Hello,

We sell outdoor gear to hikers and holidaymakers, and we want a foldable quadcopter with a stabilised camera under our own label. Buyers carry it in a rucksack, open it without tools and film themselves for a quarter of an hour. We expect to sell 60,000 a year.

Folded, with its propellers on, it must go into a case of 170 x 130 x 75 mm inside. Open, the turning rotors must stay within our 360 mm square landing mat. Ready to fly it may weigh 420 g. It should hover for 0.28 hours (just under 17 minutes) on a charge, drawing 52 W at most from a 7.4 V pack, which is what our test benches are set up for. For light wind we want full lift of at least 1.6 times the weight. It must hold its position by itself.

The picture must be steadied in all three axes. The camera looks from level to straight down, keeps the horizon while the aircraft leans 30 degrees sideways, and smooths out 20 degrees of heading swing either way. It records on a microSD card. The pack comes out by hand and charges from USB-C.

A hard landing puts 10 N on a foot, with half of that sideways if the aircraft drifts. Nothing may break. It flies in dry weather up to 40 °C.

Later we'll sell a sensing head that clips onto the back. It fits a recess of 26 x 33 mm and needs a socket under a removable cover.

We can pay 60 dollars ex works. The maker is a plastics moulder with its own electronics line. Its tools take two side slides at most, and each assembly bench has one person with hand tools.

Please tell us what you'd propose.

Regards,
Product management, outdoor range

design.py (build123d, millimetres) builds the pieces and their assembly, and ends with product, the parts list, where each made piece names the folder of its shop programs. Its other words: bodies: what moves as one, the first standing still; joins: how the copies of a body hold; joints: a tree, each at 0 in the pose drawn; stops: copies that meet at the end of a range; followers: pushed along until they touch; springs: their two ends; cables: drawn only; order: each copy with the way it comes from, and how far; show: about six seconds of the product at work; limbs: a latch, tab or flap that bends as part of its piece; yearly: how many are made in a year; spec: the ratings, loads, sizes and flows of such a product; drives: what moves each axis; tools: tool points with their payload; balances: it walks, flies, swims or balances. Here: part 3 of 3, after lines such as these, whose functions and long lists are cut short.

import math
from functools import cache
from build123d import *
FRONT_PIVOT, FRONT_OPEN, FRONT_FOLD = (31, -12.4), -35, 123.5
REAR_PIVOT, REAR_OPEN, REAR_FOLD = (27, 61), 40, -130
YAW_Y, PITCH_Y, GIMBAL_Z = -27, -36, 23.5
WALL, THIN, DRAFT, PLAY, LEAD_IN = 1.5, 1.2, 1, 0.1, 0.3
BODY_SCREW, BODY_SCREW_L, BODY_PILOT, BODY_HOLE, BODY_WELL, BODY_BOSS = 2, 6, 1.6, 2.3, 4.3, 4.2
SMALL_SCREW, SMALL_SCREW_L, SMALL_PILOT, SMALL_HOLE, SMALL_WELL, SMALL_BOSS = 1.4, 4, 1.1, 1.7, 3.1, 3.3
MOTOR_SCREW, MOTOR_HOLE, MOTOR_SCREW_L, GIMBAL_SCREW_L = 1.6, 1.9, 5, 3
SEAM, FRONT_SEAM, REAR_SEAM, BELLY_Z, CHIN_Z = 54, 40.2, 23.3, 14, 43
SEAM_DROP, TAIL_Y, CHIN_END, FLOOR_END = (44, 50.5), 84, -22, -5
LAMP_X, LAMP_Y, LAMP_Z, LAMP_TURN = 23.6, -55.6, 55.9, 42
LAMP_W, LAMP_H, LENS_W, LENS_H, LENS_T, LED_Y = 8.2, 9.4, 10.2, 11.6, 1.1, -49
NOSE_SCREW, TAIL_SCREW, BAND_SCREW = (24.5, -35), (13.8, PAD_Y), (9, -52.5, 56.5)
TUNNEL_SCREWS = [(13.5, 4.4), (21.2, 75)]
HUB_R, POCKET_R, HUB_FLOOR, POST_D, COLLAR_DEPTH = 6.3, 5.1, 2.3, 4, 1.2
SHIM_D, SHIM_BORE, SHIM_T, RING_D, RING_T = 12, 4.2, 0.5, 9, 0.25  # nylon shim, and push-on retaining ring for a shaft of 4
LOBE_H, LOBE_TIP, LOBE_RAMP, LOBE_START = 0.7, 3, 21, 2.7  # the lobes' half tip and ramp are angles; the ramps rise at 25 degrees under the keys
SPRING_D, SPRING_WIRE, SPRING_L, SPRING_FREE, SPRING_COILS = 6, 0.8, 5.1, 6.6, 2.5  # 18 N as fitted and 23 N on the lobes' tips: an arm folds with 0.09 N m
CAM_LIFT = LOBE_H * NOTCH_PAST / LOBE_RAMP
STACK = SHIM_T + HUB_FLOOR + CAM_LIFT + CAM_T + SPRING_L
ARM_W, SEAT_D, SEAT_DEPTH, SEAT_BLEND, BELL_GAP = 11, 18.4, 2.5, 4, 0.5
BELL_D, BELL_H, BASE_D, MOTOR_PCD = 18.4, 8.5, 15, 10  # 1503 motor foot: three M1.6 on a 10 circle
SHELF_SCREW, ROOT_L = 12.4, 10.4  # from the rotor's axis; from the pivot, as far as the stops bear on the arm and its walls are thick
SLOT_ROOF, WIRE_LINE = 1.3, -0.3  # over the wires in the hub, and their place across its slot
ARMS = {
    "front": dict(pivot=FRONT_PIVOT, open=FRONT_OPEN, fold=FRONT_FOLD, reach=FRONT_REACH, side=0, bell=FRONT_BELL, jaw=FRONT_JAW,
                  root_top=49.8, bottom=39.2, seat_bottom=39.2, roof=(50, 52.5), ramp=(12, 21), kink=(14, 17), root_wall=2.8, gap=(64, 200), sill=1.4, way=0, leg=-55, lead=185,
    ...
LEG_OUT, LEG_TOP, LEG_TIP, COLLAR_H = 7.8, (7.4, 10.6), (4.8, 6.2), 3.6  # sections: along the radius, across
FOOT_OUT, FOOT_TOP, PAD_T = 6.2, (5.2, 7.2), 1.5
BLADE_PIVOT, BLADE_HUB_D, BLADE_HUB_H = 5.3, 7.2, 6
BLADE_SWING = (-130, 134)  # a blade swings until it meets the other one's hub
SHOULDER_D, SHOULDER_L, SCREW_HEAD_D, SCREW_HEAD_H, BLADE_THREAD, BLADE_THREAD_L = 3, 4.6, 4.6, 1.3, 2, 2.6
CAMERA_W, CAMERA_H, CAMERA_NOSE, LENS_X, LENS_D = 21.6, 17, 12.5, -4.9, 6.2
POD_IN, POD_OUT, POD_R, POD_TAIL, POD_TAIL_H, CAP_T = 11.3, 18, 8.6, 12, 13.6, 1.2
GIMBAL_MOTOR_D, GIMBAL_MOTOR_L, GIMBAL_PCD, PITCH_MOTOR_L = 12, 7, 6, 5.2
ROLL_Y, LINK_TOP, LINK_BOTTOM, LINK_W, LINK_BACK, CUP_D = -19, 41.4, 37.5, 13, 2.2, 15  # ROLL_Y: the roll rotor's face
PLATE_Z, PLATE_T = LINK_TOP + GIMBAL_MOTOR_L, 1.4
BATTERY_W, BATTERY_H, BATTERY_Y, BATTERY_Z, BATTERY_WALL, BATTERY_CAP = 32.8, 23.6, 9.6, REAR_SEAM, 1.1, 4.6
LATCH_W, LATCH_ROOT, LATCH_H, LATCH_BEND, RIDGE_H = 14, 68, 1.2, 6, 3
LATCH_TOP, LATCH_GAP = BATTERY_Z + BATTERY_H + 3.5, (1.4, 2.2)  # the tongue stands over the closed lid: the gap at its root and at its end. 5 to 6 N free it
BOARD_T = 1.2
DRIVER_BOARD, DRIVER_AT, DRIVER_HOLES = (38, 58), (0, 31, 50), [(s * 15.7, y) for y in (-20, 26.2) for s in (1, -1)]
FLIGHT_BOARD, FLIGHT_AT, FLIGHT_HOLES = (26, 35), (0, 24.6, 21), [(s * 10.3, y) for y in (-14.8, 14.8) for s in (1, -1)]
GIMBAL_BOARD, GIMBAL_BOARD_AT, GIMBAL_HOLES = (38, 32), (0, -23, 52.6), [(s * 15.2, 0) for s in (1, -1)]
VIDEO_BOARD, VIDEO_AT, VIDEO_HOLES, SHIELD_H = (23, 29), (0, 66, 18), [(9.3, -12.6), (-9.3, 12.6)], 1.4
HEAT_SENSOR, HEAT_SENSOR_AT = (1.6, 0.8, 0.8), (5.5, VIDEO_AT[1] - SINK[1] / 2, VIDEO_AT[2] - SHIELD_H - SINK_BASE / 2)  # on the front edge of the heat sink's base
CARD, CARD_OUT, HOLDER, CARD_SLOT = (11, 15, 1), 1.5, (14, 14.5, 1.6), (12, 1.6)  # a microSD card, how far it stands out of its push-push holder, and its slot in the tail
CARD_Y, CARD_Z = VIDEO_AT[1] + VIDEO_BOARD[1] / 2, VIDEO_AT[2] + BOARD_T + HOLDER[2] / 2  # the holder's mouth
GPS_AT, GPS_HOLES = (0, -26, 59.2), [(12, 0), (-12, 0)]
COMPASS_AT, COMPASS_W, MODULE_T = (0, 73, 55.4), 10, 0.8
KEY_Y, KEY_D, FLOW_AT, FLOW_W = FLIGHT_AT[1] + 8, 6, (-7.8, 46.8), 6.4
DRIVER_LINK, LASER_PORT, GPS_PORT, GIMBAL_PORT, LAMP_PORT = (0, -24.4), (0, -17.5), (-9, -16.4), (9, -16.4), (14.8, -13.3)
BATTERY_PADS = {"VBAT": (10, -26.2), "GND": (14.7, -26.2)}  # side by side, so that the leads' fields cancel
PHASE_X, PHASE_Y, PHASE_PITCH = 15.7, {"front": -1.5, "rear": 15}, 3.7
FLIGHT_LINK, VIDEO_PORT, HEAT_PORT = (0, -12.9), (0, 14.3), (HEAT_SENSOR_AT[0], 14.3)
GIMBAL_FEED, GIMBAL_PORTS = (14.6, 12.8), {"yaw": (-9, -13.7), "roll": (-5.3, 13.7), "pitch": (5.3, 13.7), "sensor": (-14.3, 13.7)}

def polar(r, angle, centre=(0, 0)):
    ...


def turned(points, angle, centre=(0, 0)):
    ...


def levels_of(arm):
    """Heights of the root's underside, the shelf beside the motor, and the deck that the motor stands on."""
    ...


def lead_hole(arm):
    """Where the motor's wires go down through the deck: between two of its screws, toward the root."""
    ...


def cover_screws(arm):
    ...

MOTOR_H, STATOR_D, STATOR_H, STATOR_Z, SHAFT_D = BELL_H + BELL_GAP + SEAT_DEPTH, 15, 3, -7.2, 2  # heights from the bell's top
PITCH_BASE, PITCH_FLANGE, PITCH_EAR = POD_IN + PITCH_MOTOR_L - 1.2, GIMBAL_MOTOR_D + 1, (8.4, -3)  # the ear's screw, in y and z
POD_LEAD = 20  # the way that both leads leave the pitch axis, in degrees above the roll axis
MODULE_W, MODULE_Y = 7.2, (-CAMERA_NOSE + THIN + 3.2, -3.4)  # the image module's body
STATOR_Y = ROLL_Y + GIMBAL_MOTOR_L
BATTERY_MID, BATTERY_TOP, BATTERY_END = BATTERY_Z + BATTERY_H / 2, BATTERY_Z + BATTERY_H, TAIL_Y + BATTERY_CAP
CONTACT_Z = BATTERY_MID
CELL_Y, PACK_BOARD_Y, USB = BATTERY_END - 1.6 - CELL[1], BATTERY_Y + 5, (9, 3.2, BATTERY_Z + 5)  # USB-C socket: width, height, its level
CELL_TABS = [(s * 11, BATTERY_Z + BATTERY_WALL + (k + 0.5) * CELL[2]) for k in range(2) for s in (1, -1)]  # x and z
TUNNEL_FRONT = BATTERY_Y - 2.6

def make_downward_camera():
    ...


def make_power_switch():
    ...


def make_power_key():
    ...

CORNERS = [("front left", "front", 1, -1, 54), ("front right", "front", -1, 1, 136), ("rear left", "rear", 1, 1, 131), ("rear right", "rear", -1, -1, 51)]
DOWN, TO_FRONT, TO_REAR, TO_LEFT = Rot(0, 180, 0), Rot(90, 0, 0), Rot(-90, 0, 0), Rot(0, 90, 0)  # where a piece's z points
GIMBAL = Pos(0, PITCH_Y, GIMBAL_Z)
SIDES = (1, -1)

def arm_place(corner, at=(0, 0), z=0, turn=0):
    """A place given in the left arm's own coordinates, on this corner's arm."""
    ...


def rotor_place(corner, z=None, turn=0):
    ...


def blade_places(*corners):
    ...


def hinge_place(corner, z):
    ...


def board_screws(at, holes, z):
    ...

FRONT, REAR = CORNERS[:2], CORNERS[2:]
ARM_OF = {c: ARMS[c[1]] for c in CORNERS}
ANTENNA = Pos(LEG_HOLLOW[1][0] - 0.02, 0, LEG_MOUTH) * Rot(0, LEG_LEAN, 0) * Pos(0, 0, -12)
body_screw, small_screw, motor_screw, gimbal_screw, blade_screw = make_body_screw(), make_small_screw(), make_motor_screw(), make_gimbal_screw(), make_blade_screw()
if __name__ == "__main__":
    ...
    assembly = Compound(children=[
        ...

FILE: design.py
        Pos(*FLOW_AT, BELLY_Z + WALL) * make_downward_camera(),  # Downward camera-1
        Pos(0, KEY_Y, FLIGHT_AT[2] - BOARD_T) * DOWN * make_power_switch(),  # Power switch-1
        Pos(0, KEY_Y, BELLY_Z + WALL) * make_power_key(),  # Power key-1
        *[place * small_screw for place in board_screws(DRIVER_AT, DRIVER_HOLES, DRIVER_AT[2] + BOARD_T)],  # Driver board screw

        *[place * small_screw for place in board_screws(FLIGHT_AT, FLIGHT_HOLES, FLIGHT_AT[2])],  # Flight board screw
        *[place * small_screw for place in board_screws(GIMBAL_BOARD_AT, GIMBAL_HOLES, GIMBAL_BOARD_AT[2] + BOARD_T)],  # Gimbal board screw
        *[place * small_screw for place in board_screws(VIDEO_AT, VIDEO_HOLES, VIDEO_AT[2] + BOARD_T)],  # Video board screw
        *[place * DOWN * small_screw for place in board_screws(GPS_AT, GPS_HOLES, GPS_AT[2])],  # Receiver screw
        *[Pos(s * x, y, BATTERY_Z + 1.4) * body_screw for x, y in TUNNEL_SCREWS for s in SIDES],  # Tunnel screw
        *[Pos(s * BAND_SCREW[0], BAND_SCREW[1] + 1.4, BAND_SCREW[2]) * TO_REAR * body_screw for s in SIDES],  # Nose band screw
        *[Pos(s * x, y, SEAM - 1.4) * DOWN * body_screw for x, y in (NOSE_SCREW, TAIL_SCREW) for s in SIDES],  # Shell screw
    ])


# ---- The product
GREY, BLACK = "#4a4f57 plastic", "#2b2b2d plastic"
# Screws in metal are locked by a dry patch, as liquid thread lock cracks ABS. A coater puts it on the blade screws; that step isn't listed
MOTOR_SCREWS, GIMBAL_SCREWS, BLADE_SCREWS = (f"{name} screw, nylon patch" for name in ("Motor", "Gimbal", "Blade"))
MADE = {"ABS": {GREY: ["Main body", "Upper shell", "Belly", "Belly cover", "Nose band", "Hatch", "Front wire cover", "Rear wire cover", "Front leg", "Rear foot", "Battery tray", "Battery lid"],
                BLACK: ["Propeller blade A", "Propeller blade B", "Yoke cap", "Camera front", "Camera back", "Battery tunnel"], "chrome": ["Reflector"]},
        "PC-ABS": {GREY: ["Front arm left", "Front arm right", "Rear arm left", "Rear arm right"], BLACK: ["Gimbal plate", "Yaw link", "Yoke"]},
        "PC": {"clear": ["Headlight lens"]}, "acetal (POM)": {BLACK: ["Hinge cam"]}, "silicone": {"black rubber": ["Damper"], "clear": ["Power key"]}, "rubber EPDM": {"black rubber": ["Foot pad"]},
        "spring steel": {"blackened steel": ["Hinge spring"]}, "stainless steel 304": {"stainless steel": ["Idler tube"]}, "cold-heading steel C10C": {"blackened steel": [BLADE_SCREWS]},
        "FR4": {"green plastic": ["Motor driver board", "Flight board", "Gimbal board"]}}
pieces = {name: {"folder": name.split(",")[0].lower().replace(" ", "_"), "material": material, "finish": finish} for material, looks in MADE.items() for finish, names in looks.items() for name in names}


def tapped(d, pitch, places, z0, z1):
    return [{"male": False, "d": d, "pitch": pitch, "from": [*at, z0], "to": [*at, z1]} for at in places]


def bought(name, grams, finish, material="steel", **more):
    return {"bought": name, "grams": grams, "finish": finish, "material": material, **more}


# By blade elements a rotor lifts its quarter of 369 g at 8,500 rpm with 0.0092 N m (2.3 A), and 1.8 times that at 11,500 rpm with 0.0165 N m (4 A, 7 V).
# The motor gives 0.00434 N m an ampere, and 0.2 A turn it idle
MOTOR = "brushless outrunner motor 1503, 2200 rpm/V, 0.45 ohm, 7.4 V, 2.8 A continuous, 4 A peak, sensorless, on two ball bearings, cooled by its propeller"
GIMBAL_MOTOR = "brushless gimbal motor, 12 across and 7 long, 7.4 V 1 W, with Hall encoder"
PITCH_MOTOR = "brushless gimbal motor, 12 across and 5 long, 7.4 V 1 W, with D shaft and Hall encoder"
PITCH_BEARING = "shielded miniature ball bearing MR85ZZ, 5 x 8 x 2.5"
GIMBAL_PAIR = [(s * GIMBAL_PCD / 2, 0) for s in SIDES]
pieces[BLADE_SCREWS]["threads"] = [{"male": True, "d": BLADE_THREAD, "pitch": 0.4, "from": [0, 0, -0.4], "to": [0, 0, -BLADE_THREAD_L]}]
pieces |= {f"{name} screw": {"bought": f"TAPPING {BODY_SCREW}x{BODY_SCREW_L}", "finish": "blackened steel"} for name in ("Hinge", "Tunnel", "Nose band", "Shell")}
pieces |= {f"{name} screw": {"bought": f"TAPPING {SMALL_SCREW}x{SMALL_SCREW_L}", "finish": "blackened steel"}
           for name in ("Shelf", "Cover", "Belly cover", "Camera", "Pitch motor", "Driver board", "Flight board", "Gimbal board", "Video board", "Receiver")}
pieces |= {
    MOTOR_SCREWS: {"bought": f"ISO7045 M{MOTOR_SCREW}x{MOTOR_SCREW_L}", "finish": "blackened steel"},
    GIMBAL_SCREWS: {"bought": f"ISO7045 M{MOTOR_SCREW}x{GIMBAL_SCREW_L}", "finish": "blackened steel"},
    "Hinge shim": bought(f"nylon shim washer {SHIM_BORE} x {SHIM_D} x {SHIM_T}", 0.05, "black plastic", "PA6"),
    "Hinge ring": bought(f"push-on retaining clip for a {POST_D} mm shaft, {RING_D} across and {RING_T} thick", 0.09, "blackened steel", "spring steel"),
    "Headlight LED": {"bought": "LED 3", "finish": "white plastic"},
    "Pitch bearing outer ring": bought(PITCH_BEARING, 0.25, "steel"),
    "Pitch bearing inner ring": bought(PITCH_BEARING, 0.12, "steel"),
    "Motor stator": bought(MOTOR, 6.5, "copper", threads=tapped(MOTOR_SCREW, 0.35, [polar(MOTOR_PCD / 2, 60 + 120 * k) for k in range(3)], -MOTOR_H, SEAT_DEPTH - MOTOR_H)),
    "Motor bell": bought(MOTOR, 4.5, "aluminium", threads=tapped(BLADE_THREAD, 0.4, [(s * BLADE_PIVOT, 0) for s in SIDES], -0.4, -3)),
    "Gimbal motor stator": bought(GIMBAL_MOTOR, 2.4, "blackened steel", threads=tapped(MOTOR_SCREW, 0.35, GIMBAL_PAIR, 0, 2.4)),
    "Gimbal motor rotor": bought(GIMBAL_MOTOR, 1.8, "blackened steel", threads=tapped(MOTOR_SCREW, 0.35, GIMBAL_PAIR, GIMBAL_MOTOR_L, GIMBAL_MOTOR_L - 2)),
    "Pitch motor stator": bought(PITCH_MOTOR, 2, "blackened steel"),
    "Pitch motor rotor": bought(PITCH_MOTOR, 1.5, "blackened steel"),
    "Image module": bought("camera module 5 MP with 90 degree lens and inertial sensor, 3.3 V 0.5 W", 1.5, "#101014 plastic", "glass"),
    "Downward camera": bought("optical flow camera module, 3.3 V 0.2 W", 0.5, "black plastic", "glass"),
    "Video board": bought("2.4 GHz control and 5 GHz video radio module with push-push microSD holder, 7.4 V 2.5 W, 0.4 W with its video side off", 6, "green plastic", "FR4"),
    "Heat sink": bought("finned heat sink 20 x 21 x 6.6, black anodised, with thermal tape", 3.5, "black paint", "aluminium"),
    "Temperature sensor": bought("NTC thermistor 10 kohm, 1.6 x 0.8 x 0.8, with insulated twin lead", 0.002, "black plastic", "epoxy"),
    "Memory card": bought("microSD memory card, 32 GB", 0.25, "black plastic", "epoxy"),
    "Satellite receiver": bought("GNSS receiver module with 18 mm patch and a port for a compass, 3.3 V 0.15 W", 9, "#c9a98c plastic", "ceramic"),
    "Compass": bought("three-axis magnetometer module 10 x 10, I2C, 3.3 V 0.01 W", 0.2, "green plastic", "FR4"),
    "Antenna": bought("flexible strip antenna with coaxial lead", 0.05, "black plastic", "polyimide"),
    "Power switch": bought("tactile switch 5.1 x 5.1 x 1.5, 12 V 50 mA", 0.1, "steel"),
    "Cell": bought("lithium polymer pouch cell 983070, 3.7 V 2.2 Ah, one of two in series, protected by the pack's board", 46, "aluminium", "aluminium"),
    "Cell pad": bought("insulating foam pad 26 x 20 x 2, self-adhesive, punched for the tabs, squeezed to 1.4", 0.1, "black rubber", "foam"),
    "Wire sleeve": bought("PVC sleeve 3 x 0.3", 0.02, "black plastic", "PVC"),
    "Battery board": bought("2S protection board 20 A with balancing USB charger chip, with thermistor and blade socket", 5, "green plastic", "FR4"),
    "Battery contacts": bought("four-blade battery connector, 20 A", 1.5, "black plastic", "brass"),
}


def copies(name, *numbers):
    return [f"{name}-{n}" for n in numbers]


def put(names, way=None, travel=20):
    step = {"put": [names] if isinstance(names, str) else names}
    return step | {"from": way, "travel": travel} if way else step


UP, BELOW, AHEAD, BEHIND, LEFT, RIGHT = [0, 0, 1], [0, 0, -1], [0, -1, 0], [0, 1, 0], [1, 0, 0], [-1, 0, 0]
PARK = 16


def parking(corner):
    """For folding, the two blades are laid side by side along the arm, a little outward."""
    name, kind, side, hand, angle = corner
    along = arm_place(corner).orientation.Z + side * math.copysign(PARK, ARMS[kind]["fold"])
    return {f"{name} rotor": round((along + 90 - angle) * hand % 360), f"{name} blade 1": 90 * hand, f"{name} blade 2": -90 * hand}


parked = {corner[0]: parking(corner) for corner in CORNERS}
bodies, joints, stops, followers, springs, drives, arm_steps, blade_steps = {"frame": []}, [], [], [], [], [], [], []
joins = [[f"{a}-{n}", b.format(n), "glue"] for n in (1, 2) for a, b in (("Headlight lens", "Nose band-1"), ("Reflector", "Nose band-1"), ("Headlight LED", "Reflector-{}"), ("Yoke cap", "Yoke-1"), ("Antenna", "Front leg-{}"))]
joins += [["Hatch-1", "Upper shell-1", "snap"], ["Battery contacts-1", "Battery tunnel-1", "glue"], ["Heat sink-1", "Video board-1", "glue"], ["Temperature sensor-1", "Heat sink-1", "glue"], ["Downward camera-1", "Belly cover-1", "glue"], ["Compass-1", "Upper shell-1", "glue"],
          ["Power switch-1", "Flight board-1", "solder"], ["Image module-1", "Camera front-1", "glue"], ["Battery lid-1", "Battery tray-1", "glue"], ["Cell-1", "Battery tray-1", "glue"],
          ["Cell-2", "Cell-1", "glue"], ["Cell pad-1", "Cell-1", "glue"], ["Battery board-1", "Battery tray-1", "glue"], ["Pitch bearing outer ring-1", "Yoke-1", "glue"], ["Idler tube-1", "Pitch bearing inner ring-1", "glue"],
          ["Idler tube-1", "Camera front-1", "glue"], ["Pitch motor rotor-1", "Camera front-1", "glue"]]
BLADES = {"front left": copies("Propeller blade B", 1, 2), "front right": copies("Propeller blade A", 1, 2), "rear left": copies("Propeller blade A", 3, 4), "rear right": copies("Propeller blade B", 3, 4)}
for n, corner in enumerate(CORNERS, 1):
    name, kind, side, hand, _ = corner
    arm, k, pivot = ARMS[kind], 1 + (side < 0), list(hinge_place(corner, 0).position)
    limb, cover, stand = f"{kind.title()} arm {name.split()[1]}-1", f"{kind.title()} wire cover-{k}", f"Front leg-{k}" if kind == "front" else f"Rear foot-{k}"
    aerial, screws = [f"Antenna-{k}"] * (kind == "front"), copies(MOTOR_SCREWS, 3 * n - 2, 3 * n - 1, 3 * n)
    bodies[f"{name} arm"] = [limb, cover, stand, *aerial, *screws, *(f"{piece}-{n}" for piece in ("Foot pad", "Wire sleeve", "Motor stator", "Shelf screw", "Cover screw"))]
    bodies[f"{name} cam"], bodies[f"{name} rotor"] = [f"Hinge cam-{n}"], [f"Motor bell-{n}", *copies(BLADE_SCREWS, 2 * n - 1, 2 * n)]
    joins += [[f"Foot pad-{n}", stand, "glue"], [f"Wire sleeve-{n}", limb, "glue"], [f"Hinge ring-{n}", "Main body-1", "clamp"]]
    behind = name.replace("front", "rear")
    first = {} if kind == "rear" else parked[behind] | {f"{behind} fold": abs(REAR_FOLD)}  # the rear arm is folded first
    joints += [{"name": f"{name} fold", "type": "hinge", "on": "frame", "moves": f"{name} arm", "at": pivot, "axis": [0, 0, side * math.copysign(1, arm["fold"])], "range": [0, abs(arm["fold"])], "holds_by": [f"Hinge cam-{n}", limb], "after": parked[name] | first, "lifted": True},
               {"name": f"{name} detent", "type": "slide", "on": "frame", "moves": f"{name} cam", "at": pivot, "axis": UP, "range": [0, LOBE_H - CAM_LIFT + PLAY]},
               {"name": f"{name} rotor", "type": "hinge", "on": f"{name} arm", "moves": f"{name} rotor", "at": list(rotor_place(corner).position), "axis": [0, 0, hand]}]
    ends = ([limb, "Main body-1"], [f"Motor bell-{n}", "Main body-1"]) if kind == "front" else [[limb, "Belly-1"]] * 2
    stops += [{"joint": f"{name} fold", "at": at, "between": pair} for at, pair in zip((0, abs(arm["fold"])), ends)]
    followers.append({"joint": f"{name} detent", "between": [f"Hinge cam-{n}", limb], "toward": -1})
    springs.append({"copy": f"Hinge spring-{n}", "from": ["frame", list(hinge_place(corner, STACK).position)], "to": [f"{name} cam", list(hinge_place(corner, STACK - SPRING_L).position)]})
    drives.append({"joint": f"{name} rotor", "by": [f"Motor stator-{n}", f"Motor bell-{n}"], "rated": 0.011, "peak": 0.0165, "speed": 11500 * 6})
    # The blades swing free; their own spin stretches them out
    for j, (blade, place) in enumerate(zip(BLADES[name], blade_places(corner)), 1):
        bodies[f"{name} blade {j}"] = [blade]
        joints.append({"name": f"{name} blade {j}", "type": "hinge", "on": f"{name} rotor", "moves": f"{name} blade {j}", "at": list(place.position), "axis": [0, 0, hand], "range": list(BLADE_SWING), "holds_by": "load"})
    blade_steps += [put(BLADES[name], UP), put(copies(BLADE_SCREWS, 2 * n - 1, 2 * n), UP)]
    arm_steps += [{"group": f"{name} arm", "steps": [
        put(limb), put([f"Motor stator-{n}", f"Motor bell-{n}"], UP), {"group": f"{name} stand", "steps": [put(stand), put(f"Foot pad-{n}", BELOW), *(put(a, UP, 40) for a in aerial)]},
        put(f"@{name} stand", BELOW), put(screws, BELOW, 50), put(f"Wire sleeve-{n}", BELOW), put(cover, BELOW), put(f"Cover screw-{n}", BELOW), put(f"Shelf screw-{n}", UP)]},
        put(f"Hinge spring-{n}", BELOW), put(f"Hinge cam-{n}", BELOW), put(f"@{name} arm", BELOW, 40), put(f"Hinge shim-{n}", BELOW), put(f"Hinge ring-{n}", BELOW)]

bodies |= {"yaw link": ["Yaw link-1", "Gimbal motor rotor-1", "Gimbal motor stator-2", *copies(GIMBAL_SCREWS, 3, 4, 5, 6)],
           "yoke": ["Yoke-1", "Yoke cap-1", "Yoke cap-2", "Gimbal motor rotor-2", "Pitch motor stator-1", "Pitch motor screw-1", "Pitch bearing outer ring-1", *copies(GIMBAL_SCREWS, 7, 8)],
           "camera": ["Camera front-1", "Camera back-1", "Image module-1", "Pitch motor rotor-1", "Idler tube-1", "Pitch bearing inner ring-1", *copies("Camera screw", 1, 2)],
           "battery": ["Battery tray-1", "Battery lid-1", "Battery board-1", "Cell pad-1", "Cell-1", "Cell-2"], "card": ["Memory card-1"]}
# The gimbal's ranges are the controller's; the yaw pegs stand at 28 degrees
joints += [{"name": "gimbal yaw", "type": "hinge", "on": "frame", "moves": "yaw link", "at": [0, YAW_Y, LINK_TOP], "axis": UP, "range": [-25, 25]},
           {"name": "gimbal roll", "type": "hinge", "on": "yaw link", "moves": "yoke", "at": [0, ROLL_Y, GIMBAL_Z], "axis": BEHIND, "range": [-35, 35]},
           {"name": "gimbal pitch", "type": "hinge", "on": "yoke", "moves": "camera", "at": [0, PITCH_Y, GIMBAL_Z], "axis": LEFT, "range": [-20, 90]},
           {"name": "battery", "type": "slide", "on": "frame", "moves": "battery", "at": [0, TAIL_Y, BATTERY_MID], "axis": BEHIND, "range": [0, TAIL_Y - BATTERY_Y + 2], "comes_out": True, "after": {"battery latch": LATCH_BEND}},
           {"name": "card", "type": "slide", "on": "frame", "moves": "card", "at": [0, CARD_Y, CARD_Z], "axis": BEHIND, "range": [0, CARD[1] + 2], "loose": True}]
drives += [{"joint": f"gimbal {axis}", "by": [f"{motor} motor {part}-{n}" for part in ("stator", "rotor")], "rated": torque, "peak": 2 * torque, "speed": 100}
           for axis, motor, n, torque in (("yaw", "Gimbal", 1, 0.002), ("roll", "Gimbal", 2, 0.002), ("pitch", "Pitch", 1, 0.0015))]
stops.append({"joint": "battery", "at": 0, "between": ["Battery board-1", "Battery contacts-1"]})

# Only the rotor motors' leads are soldered in the hull. In service a motor comes off with its arm: upper shell off, leads unsoldered, driver board and belly off, then that hinge's ring; the other three stay shut.
# The gimbal is unplugged from its board and from the video board, and comes off by the two screws under its board
order = [
    put("Main body-1"),
    {"group": "nose", "steps": [put("Nose band-1"), put(copies("Reflector", 1, 2), AHEAD), put(copies("Headlight lens", 1, 2), AHEAD), put(copies("Headlight LED", 1, 2), BEHIND)]},
    put("@nose", AHEAD, 30), put(copies("Nose band screw", 1, 2), BEHIND, 10),
    {"group": "gimbal base", "steps": [put("Gimbal plate-1"), put(["Gimbal motor stator-1", "Gimbal motor rotor-1"], BELOW), put(copies(GIMBAL_SCREWS, 1, 2), UP), put(copies("Damper", 1, 2, 3, 4), BELOW),
                                       put("Gimbal board-1", UP), put(copies("Gimbal board screw", 1, 2), UP)]},
    put("@gimbal base", UP, 30),
    {"group": "yaw link", "steps": [put("Yaw link-1"), put(["Gimbal motor stator-2", "Gimbal motor rotor-2"], AHEAD), put(copies(GIMBAL_SCREWS, 5, 6), BEHIND)]},
    put("@yaw link", BELOW, 30), put(copies(GIMBAL_SCREWS, 3, 4), BELOW), put("Yoke-1", AHEAD, 50), put(copies(GIMBAL_SCREWS, 7, 8), AHEAD, 30),
    {"group": "camera", "steps": [put("Camera front-1"), put("Image module-1", BEHIND), put("Camera back-1", BEHIND), put(copies("Camera screw", 1, 2), BEHIND)]},
    put("@camera", AHEAD, 30), put(["Pitch motor stator-1", "Pitch motor rotor-1"], LEFT), put("Pitch motor screw-1", LEFT),
    put(["Pitch bearing outer ring-1", "Pitch bearing inner ring-1"], RIGHT), put("Idler tube-1", RIGHT), put("Yoke cap-1", LEFT), put("Yoke cap-2", RIGHT),
    *arm_steps,  # with the body on its back; each hinge is shut by its ring before the next is begun
    {"group": "belly", "steps": [put("Belly-1"), put("Battery tunnel-1", UP, 40), put(copies("Tunnel screw", 1, 2, 3, 4), UP, 40)]},
    put("@belly", BELOW, 60), put(copies("Hinge screw", 1, 2, 3, 4), BELOW),
    put("Battery contacts-1", UP, 30), put("Motor driver board-1", UP), put(copies("Driver board screw", 1, 2, 3, 4), UP),
    {"group": "belly cover", "steps": [
        put("Belly cover-1"), put(["Power key-1", "Downward camera-1"], UP),
        {"group": "flight board", "steps": [put("Flight board-1"), put("Power switch-1", BELOW)]}, put("@flight board", UP), put(copies("Flight board screw", 1, 2, 3, 4), UP),
        {"group": "video board", "steps": [put("Video board-1"), put("Heat sink-1", BELOW), put("Temperature sensor-1", AHEAD)]}, put("@video board", UP), put(copies("Video board screw", 1, 2), UP)]},
    put("@belly cover", BELOW), put(copies("Belly cover screw", 1, 2, 3, 4), BELOW),
    {"group": "upper shell", "steps": [put("Upper shell-1"), put("Satellite receiver-1", BELOW), put(copies("Receiver screw", 1, 2), BELOW), put("Compass-1", BELOW)]},
    put("@upper shell", UP, 30), put(copies("Shell screw", 1, 2, 3, 4), BELOW, 50), put("Hatch-1", UP), *blade_steps,
    {"group": "battery", "steps": [put("Battery tray-1"), put("Cell-1", UP), put("Cell-2", UP), put("Cell pad-1", UP, 30), put("Battery board-1", UP, 30), put("Battery lid-1", UP)]},
    put("Memory card-1", BEHIND), put("@battery", BEHIND, 85)]


# ---- Cables
BEND, PHASE_D, FLEX_D, COAX_D = 3.2, 0.8, 0.3, 0.7  # the bends' radius in diameters; AWG 26 leads in FEP, flat cables, micro-coaxial cables
MOTOR_LEAD_D, CAMERA_LEAD_D = 1, 1.1  # round bundles: seven cores of AWG 36 to a gimbal motor; fourteen coaxial cores of AWG 46 and four plain ones to the camera


def lead(d, finish, *stretches):
    """A cable through the corners that each stretch lists after its body's name, with every corner rounded."""
    carriers, corners = zip(*((body, Vector(p)) for body, *points in stretches for p in points))
    ways = [(b - a).normalized() for a, b in zip(corners, corners[1:])]
    through = [(carriers[0], corners[0], ways[0])]
    for body, corner, before, after in zip(carriers[1:], corners[1:], ways, ways[1:]):
        back = max(BEND * d * math.tan(math.radians(before.get_angle(after)) / 2), 0.4)
        through += [(body, p, way) for p, way in ((corner - before * back, before), (corner + after * back, after)) if (p - through[-1][1]).dot(way) > 0.2]
    through.append((carriers[-1], corners[-1], ways[-1]))
    return {"d": d, "finish": finish, "through": [[body, [round(v, 2) for v in p], [round(v, 3) for v in way]] for body, p, way in through]}


def along_arm(corner, lane, z0, z):
    """From beside the motor, past the wire cover's bosses, through the hub's slot and round the skirt that covers the hinge spring."""
    arm = ARM_OF[corner]
    (outer, middle), (inner, _) = cover_screws(arm)
    channel = [(arm["kink"][0], middle + WIRE_LINE), (ROOT_L + 5, middle + WIRE_LINE)] * (corner in REAR)
    hub = turned([(11, WIRE_LINE), (5.3, WIRE_LINE), *(polar(4.66, angle) for angle in ((40, 65, 90, 115, 135) if corner in FRONT else (44, 63, 82, 102)))], arm["way"])
    return [arm_place(corner, at, level).position for at, level in (((outer, middle + lane), z0), ((outer - 12, middle + lane), z), ((inner - 2, middle + lane), z), *((at, z) for at in (*channel, *hub)))]


DRIVER_TOP, GIMBAL_TOP, FLIGHT_FACE, VIDEO_TOP = DRIVER_AT[2] + BOARD_T, GIMBAL_BOARD_AT[2] + BOARD_T, FLIGHT_AT[2] - BOARD_T, VIDEO_AT[2] + BOARD_T
WIRE_LEVEL, WIRE_STEP, LANES = {"front": 45.2, "rear": 19.4}, PHASE_D + 0.05, (-3.15, -2.3, 2.3, 3.15)
GATE_Y, FLANK_X, RISER_X, LOOP_X, VIDEO_EDGE = -8.4, 20.9, 18.85, 12.6, VIDEO_AT[1] - VIDEO_BOARD[1] / 2
UNDER_PACK, UNDER_PLATE, BEHIND_BOARD, PLUG_Z = 22.1, 46.4, -2.6, 1  # the leads' levels and their loop behind the gimbal board; where a lead leaves a low plug
PHASE_ARCH = 3  # a phase lead's arch over the driver board, down into its solder hole


def phase_lead(corner, k):
    name, kind, side, *_ = corner
    arm, z = ARMS[kind], WIRE_LEVEL[kind] + k * WIRE_STEP
    (x, y), deck, pin = lead_hole(arm), levels_of(arm)[2], DRIVER_AT[1] + PHASE_Y[kind] + (1 - k) * PHASE_PITCH
    drop = [arm_place(corner, (x, y + (k - 1) * WIRE_STEP), level).position for level in (deck + 3.5, deck - 3)]
    riser = 55.5 - k
    hull = [(FLANK_X, GATE_Y, z), (FLANK_X, pin, z)] if kind == "front" else [(LOOP_X, 62, z), (LOOP_X, riser, z), (RISER_X, riser, z), (RISER_X, riser, 37 + k), (FLANK_X, pin, 47)]
    hull += [(FLANK_X, pin, DRIVER_TOP + PHASE_ARCH), (PHASE_X, pin, DRIVER_TOP + PHASE_ARCH), (PHASE_X, pin, DRIVER_TOP)]
    return lead(PHASE_D, ("red rubber", "white rubber", "black rubber")[k], (f"{name} arm", *drop, *along_arm(corner, LANES[k], deck - 3, z)), ("frame", *((side * x, y, z) for x, y, z in hull)))


def to_video_board(x, socket, d):
    """Under the battery, over the flight board, and down to a socket at the video board's front edge."""
    return [(x, 2.5, UNDER_PACK), (x, VIDEO_EDGE - 10, UNDER_PACK), (socket, VIDEO_EDGE + 0.5, VIDEO_TOP + d / 2 + 0.1), (socket, VIDEO_EDGE + 3, VIDEO_TOP + d / 2)]


def antenna_lead(corner):
    side, z, under_deck = corner[2], WIRE_LEVEL["front"] + 3 * WIRE_STEP, levels_of(ARMS["front"])[2] - WALL - 0.6
    in_leg = [(rotor_place(corner, 0, ARMS["front"]["leg"]) * p).position for p in (ANTENNA * Pos(-0.7, 0, -1), Pos(6.9, 0, 36.5), Pos(6.9, 0, under_deck), Pos(0.3, 0, under_deck))]
    return lead(COAX_D, "grey rubber", (f"{corner[0]} arm", *in_leg, *along_arm(corner, LANES[3], under_deck, z)),
                ("frame", (side * 19, GATE_Y + 1.2, z), (side * 7.6, 0.5, 42), *to_video_board(side * 7.6, side * 4, COAX_D)))


def to_gimbal_port(name):
    """From under the gimbal plate, round the board's edge, into a socket that faces outward."""
    (x, y), z = GIMBAL_PORTS[name], GIMBAL_TOP + PLUG_Z
    loop = BEHIND_BOARD if y > 0 else 2 * GIMBAL_BOARD_AT[1] - BEHIND_BOARD
    return [(x, loop, UNDER_PLATE), (x, loop, z), (x, GIMBAL_BOARD_AT[1] + y, z)]


def from_pod(side):
    """A lead's stretches from a housing's window, over the yoke's bar, and up through the yaw link, in which it slides as the yoke rolls."""
    way_out, rise = polar(9.4, POD_LEAD), (side * 2.4, STATOR_Y - 3.6)
    return [("yoke", *in_camera((side * 6.5, *way_out), (side * 3.6, way_out[0] + 0.6, 9.6))), ("yaw link", (*rise, GIMBAL_Z + 10.2)), ("frame", (*rise, UNDER_PLATE))]


def into_port(at, z, x=0):
    """Down into an upright socket of the motor driver board."""
    return [(at[0] + x, DRIVER_AT[1] + at[1], level) for level in (z, DRIVER_TOP)]


def in_camera(*points):
    return [(GIMBAL * Pos(p)).position for p in points]


SENSOR_FORK, ROLL_LEAD = (-3.4, -10.6, UNDER_PLATE), (0, STATOR_Y - 1.4)
# Rails:
#   7.4 V, 17 A at most and 7 A in hover: two cells > battery board (20 A protection, thermistor) > blade contacts > paired AWG 18 leads > motor driver board
#   7.4 V, 0.4 A: motor driver board > 1 A slow fuse > flat cable > flight board, whose controller sleeps until the power key is pressed, and then switches on
#     the video board (0.35 A, 0.75 A slow fuse), and on the motor driver board: its controllers, satellite receiver, headlights, laser socket (0.2 A resettable fuse) and gimbal board (0.5 A, 1 A slow fuse)
#   3.3 V: a regulator on each board (driver 70 mA with satellite receiver and compass, flight 50 mA, gimbal 50 mA); the video board feeds both cameras
# Drives and sensors:
#   4 rotor motors, 2.3 A in hover and 4 A at most: a six-transistor bridge each on the motor driver board, three leads through arm and hinge, soldered into the board.
#     No encoder: each controller follows the back-EMF, and opens its bridge when a jammed rotor gives none
#   3 gimbal motors, 0.15 A each, with Hall encoders: a DRV8847 each on the gimbal board, a round bundle each to a keyed plug, outside the motors
#   image module: one bundle through the idler tube; its coaxial cores go on to the video board, its inertial sensor's four to the gimbal board
#   downward camera and 2 antennas: video board. Compass: satellite receiver, and with it by the motor driver board to the flight board
#   temperature sensor on the radio's heat sink: flight board, which switches the radio's video side off at 55 °C while the drone stands
#   inertial sensor, barometer and power key: on the flight board. 2 headlights, 16 mA each: a transistor on the motor driver board
#   stop: the flight board's STOP line opens all four bridges; pulling the battery isolates everything
# The controllers' firmware is no part of this design.
cables = [
    *(phase_lead(c, k) for c in CORNERS for k in range(3)), *(antenna_lead(c) for c in FRONT),
    *(lead(1.8, "red rubber" if x > 0 else "black rubber", ("battery", (x, CELL_Y, z), (x, PACK_BOARD_Y + 1, z))) for x, z in CELL_TABS),
    *(lead(1.8, finish, ("frame", (s * 3, TUNNEL_FRONT - 2.2, CONTACT_Z + 1.5), *((x, DRIVER_AT[1] + y, z) for z in (DRIVER_AT[2] - 4, DRIVER_AT[2]))))
      for s, finish, (x, y) in zip((-1, 1), ("red rubber", "black rubber"), BATTERY_PADS.values())),
    lead(FLEX_D, "white plastic", ("frame", (0, DRIVER_AT[1] + DRIVER_LINK[1], DRIVER_TOP + FLEX_D / 2), (0, 0.4, DRIVER_TOP + 0.6), (0, 2, FLIGHT_FACE - 0.6), (0, FLIGHT_AT[1] + FLIGHT_LINK[1], FLIGHT_FACE - FLEX_D / 2))),
    lead(1.6, "black rubber", ("frame", (0, FLIGHT_AT[1] + VIDEO_PORT[1], FLIGHT_FACE - 0.8), (0, VIDEO_EDGE - 3, VIDEO_AT[2] - 0.9), (0, VIDEO_EDGE + 2.5, VIDEO_AT[2] - 0.8))),
    lead(FLEX_D, "orange plastic", ("frame", (*FLOW_AT, BELLY_Z + WALL + 3.6 + FLEX_D / 2), (FLOW_AT[0], VIDEO_EDGE + 2, VIDEO_TOP + FLEX_D / 2))),
    lead(0.6, "black rubber", ("frame", (HEAT_PORT[0], FLIGHT_AT[1] + HEAT_PORT[1], FLIGHT_FACE - 0.3), (HEAT_PORT[0], VIDEO_EDGE - 3, HEAT_SENSOR_AT[2]), (HEAT_PORT[0], HEAT_SENSOR_AT[1] - HEAT_SENSOR[1], HEAT_SENSOR_AT[2]))),
    lead(1.6, "black rubber", ("frame", (GPS_PORT[0], GPS_AT[1] + 8, GPS_AT[2] - 0.8), *into_port(GPS_PORT, GPS_AT[2] - 1.2))),
    lead(1.2, "black rubber", ("frame", *((0, y, COMPASS_AT[2] - 0.6) for y in (COMPASS_AT[1] - 3, COMPASS_AT[1] - 14)), *((7, y, 60.4) for y in (44, 0)), *((7, GPS_AT[1] + y, GPS_AT[2] - 0.6) for y in (14, 8)))),
    lead(1.4, "black rubber", ("frame", *((GIMBAL_FEED[0], y, GIMBAL_TOP + 0.7) for y in (GIMBAL_BOARD_AT[1] + GIMBAL_FEED[1], -3)), (GIMBAL_PORT[0], 6, 58), *into_port(GIMBAL_PORT, 58))),
    *(lead(0.6, finish, ("frame", (s * (LAMP_X + k * 1.27), LED_Y + 5, LAMP_Z), *((s * (20.2 + k / 2), y, 57) for y in (-37, 4)), *into_port((s * LAMP_PORT[0], LAMP_PORT[1]), 58, s * k / 2)))
      for s in SIDES for k, finish in ((1, "red rubber"), (-1, "black rubber"))),
    lead(MOTOR_LEAD_D, "black rubber", ("frame", (*polar(GIMBAL_MOTOR_D / 2, 250, (0, YAW_Y)), PLATE_Z - 1), *to_gimbal_port("yaw"))),
    lead(MOTOR_LEAD_D, "black rubber", ("yaw link", (*ROLL_LEAD, GIMBAL_Z + GIMBAL_MOTOR_D / 2)), ("frame", (*ROLL_LEAD, UNDER_PLATE), *to_gimbal_port("roll"))),
    lead(MOTOR_LEAD_D, "black rubber", ("yoke", *in_camera(*((PITCH_BASE + 0.5, *polar(r, POD_LEAD)) for r in (5.8, 9.4)))), *from_pod(1), ("frame", *to_gimbal_port("pitch"))),
    lead(CAMERA_LEAD_D, "grey rubber", ("camera", *in_camera((LENS_X + 1.4, MODULE_Y[1] - 0.4, 0), (LENS_X + 1.4, 0, 0))), ("yoke", *in_camera(*((0.8 - POD_OUT, *polar(r, POD_LEAD)) for r in (0, 9.4)))), *from_pod(-1),
         ("frame", (-6.2, -6.5, UNDER_PLATE), (-6.2, 0, UNDER_PLATE - 1), *to_video_board(-6.2, -1, CAMERA_LEAD_D))),
    lead(0.6, "grey rubber", ("frame", SENSOR_FORK, *to_gimbal_port("sensor")))]


def spun(turns):
    return {f"{c[0]} rotor": 360 * turns for c in CORNERS}


show = [{"light": True, "seconds": 0.2},
        {"move": spun(2) | {"gimbal pitch": 90}, "seconds": 1, "steady": True},
        {"move": spun(4) | {"gimbal pitch": 0, "gimbal yaw": 25, "gimbal roll": 20}, "seconds": 1, "steady": True},
        {"move": spun(6) | {"gimbal yaw": -25, "gimbal roll": -20}, "seconds": 1, "steady": True},
        {"move": {joint: angle + spun(6).get(joint, 0) for pose in parked.values() for joint, angle in pose.items()} | {"gimbal yaw": 0, "gimbal roll": 0}, "seconds": 1},
        {"move": {f"{c[0]} fold": abs(REAR_FOLD) for c in REAR}, "seconds": 1},
        {"move": {f"{c[0]} fold": FRONT_FOLD for c in FRONT}, "seconds": 1}]
# Each rotor's full thrust, and each foot's share of a landing at 11 g; a front foot that drifts takes half of that from the side
THRUST, LANDING = 1.6, 10
FEET = {c: rotor_place(c, PAD_T, ARM_OF[c]["leg"]) * Pos(LEG_OUT if c in FRONT else FOOT_OUT, 0, 0) for c in CORNERS}
loads = [{"on": bodies[f"{c[0]} arm"][k], "newtons": newtons, "way": UP, "at": list(place.position)} for c in CORNERS for k, newtons, place in (
    (0, THRUST, rotor_place(c, levels_of(ARM_OF[c])[2])), (2, LANDING, FEET[c]))]
loads += [{"on": bodies[f"{c[0]} arm"][2], "newtons": LANDING / 2, "way": list((rotor_place(c, PAD_T).position - FEET[c].position).normalized()), "at": list(FEET[c].position)} for c in FRONT]
product = {
    "name": "Folding camera quadcopter drone", "yearly": 60000, "pieces": pieces, "bodies": bodies, "joins": joins, "joints": joints, "stops": stops,
    "followers": followers, "springs": springs, "drives": drives, "cables": cables, "order": order, "balances": True,
    "limbs": [{"name": "battery latch", "of": "Battery lid-1", "box": [[-LATCH_W / 2 - 0.5, LATCH_ROOT + 1, BATTERY_TOP + 0.7], [LATCH_W / 2 + 0.5, BATTERY_END + 1, LATCH_TOP + RIDGE_H + 1]],
               "at": [0, LATCH_ROOT + 1, LATCH_TOP - 1], "axis": RIGHT, "range": [0, LATCH_BEND]}],
    # The camera is the only load: the drone is rated for no other
    "tools": [{"on": "Camera front-1", "at": [LENS_X, PITCH_Y - CAMERA_NOSE, GIMBAL_Z], "payload_kg": 0}],
    "show": show,
    "spec": {"size": [None, None, 65], "grams": 369, "volts": 7.4, "watts": 52, "run_hours": 0.28, "loads": loads},
}
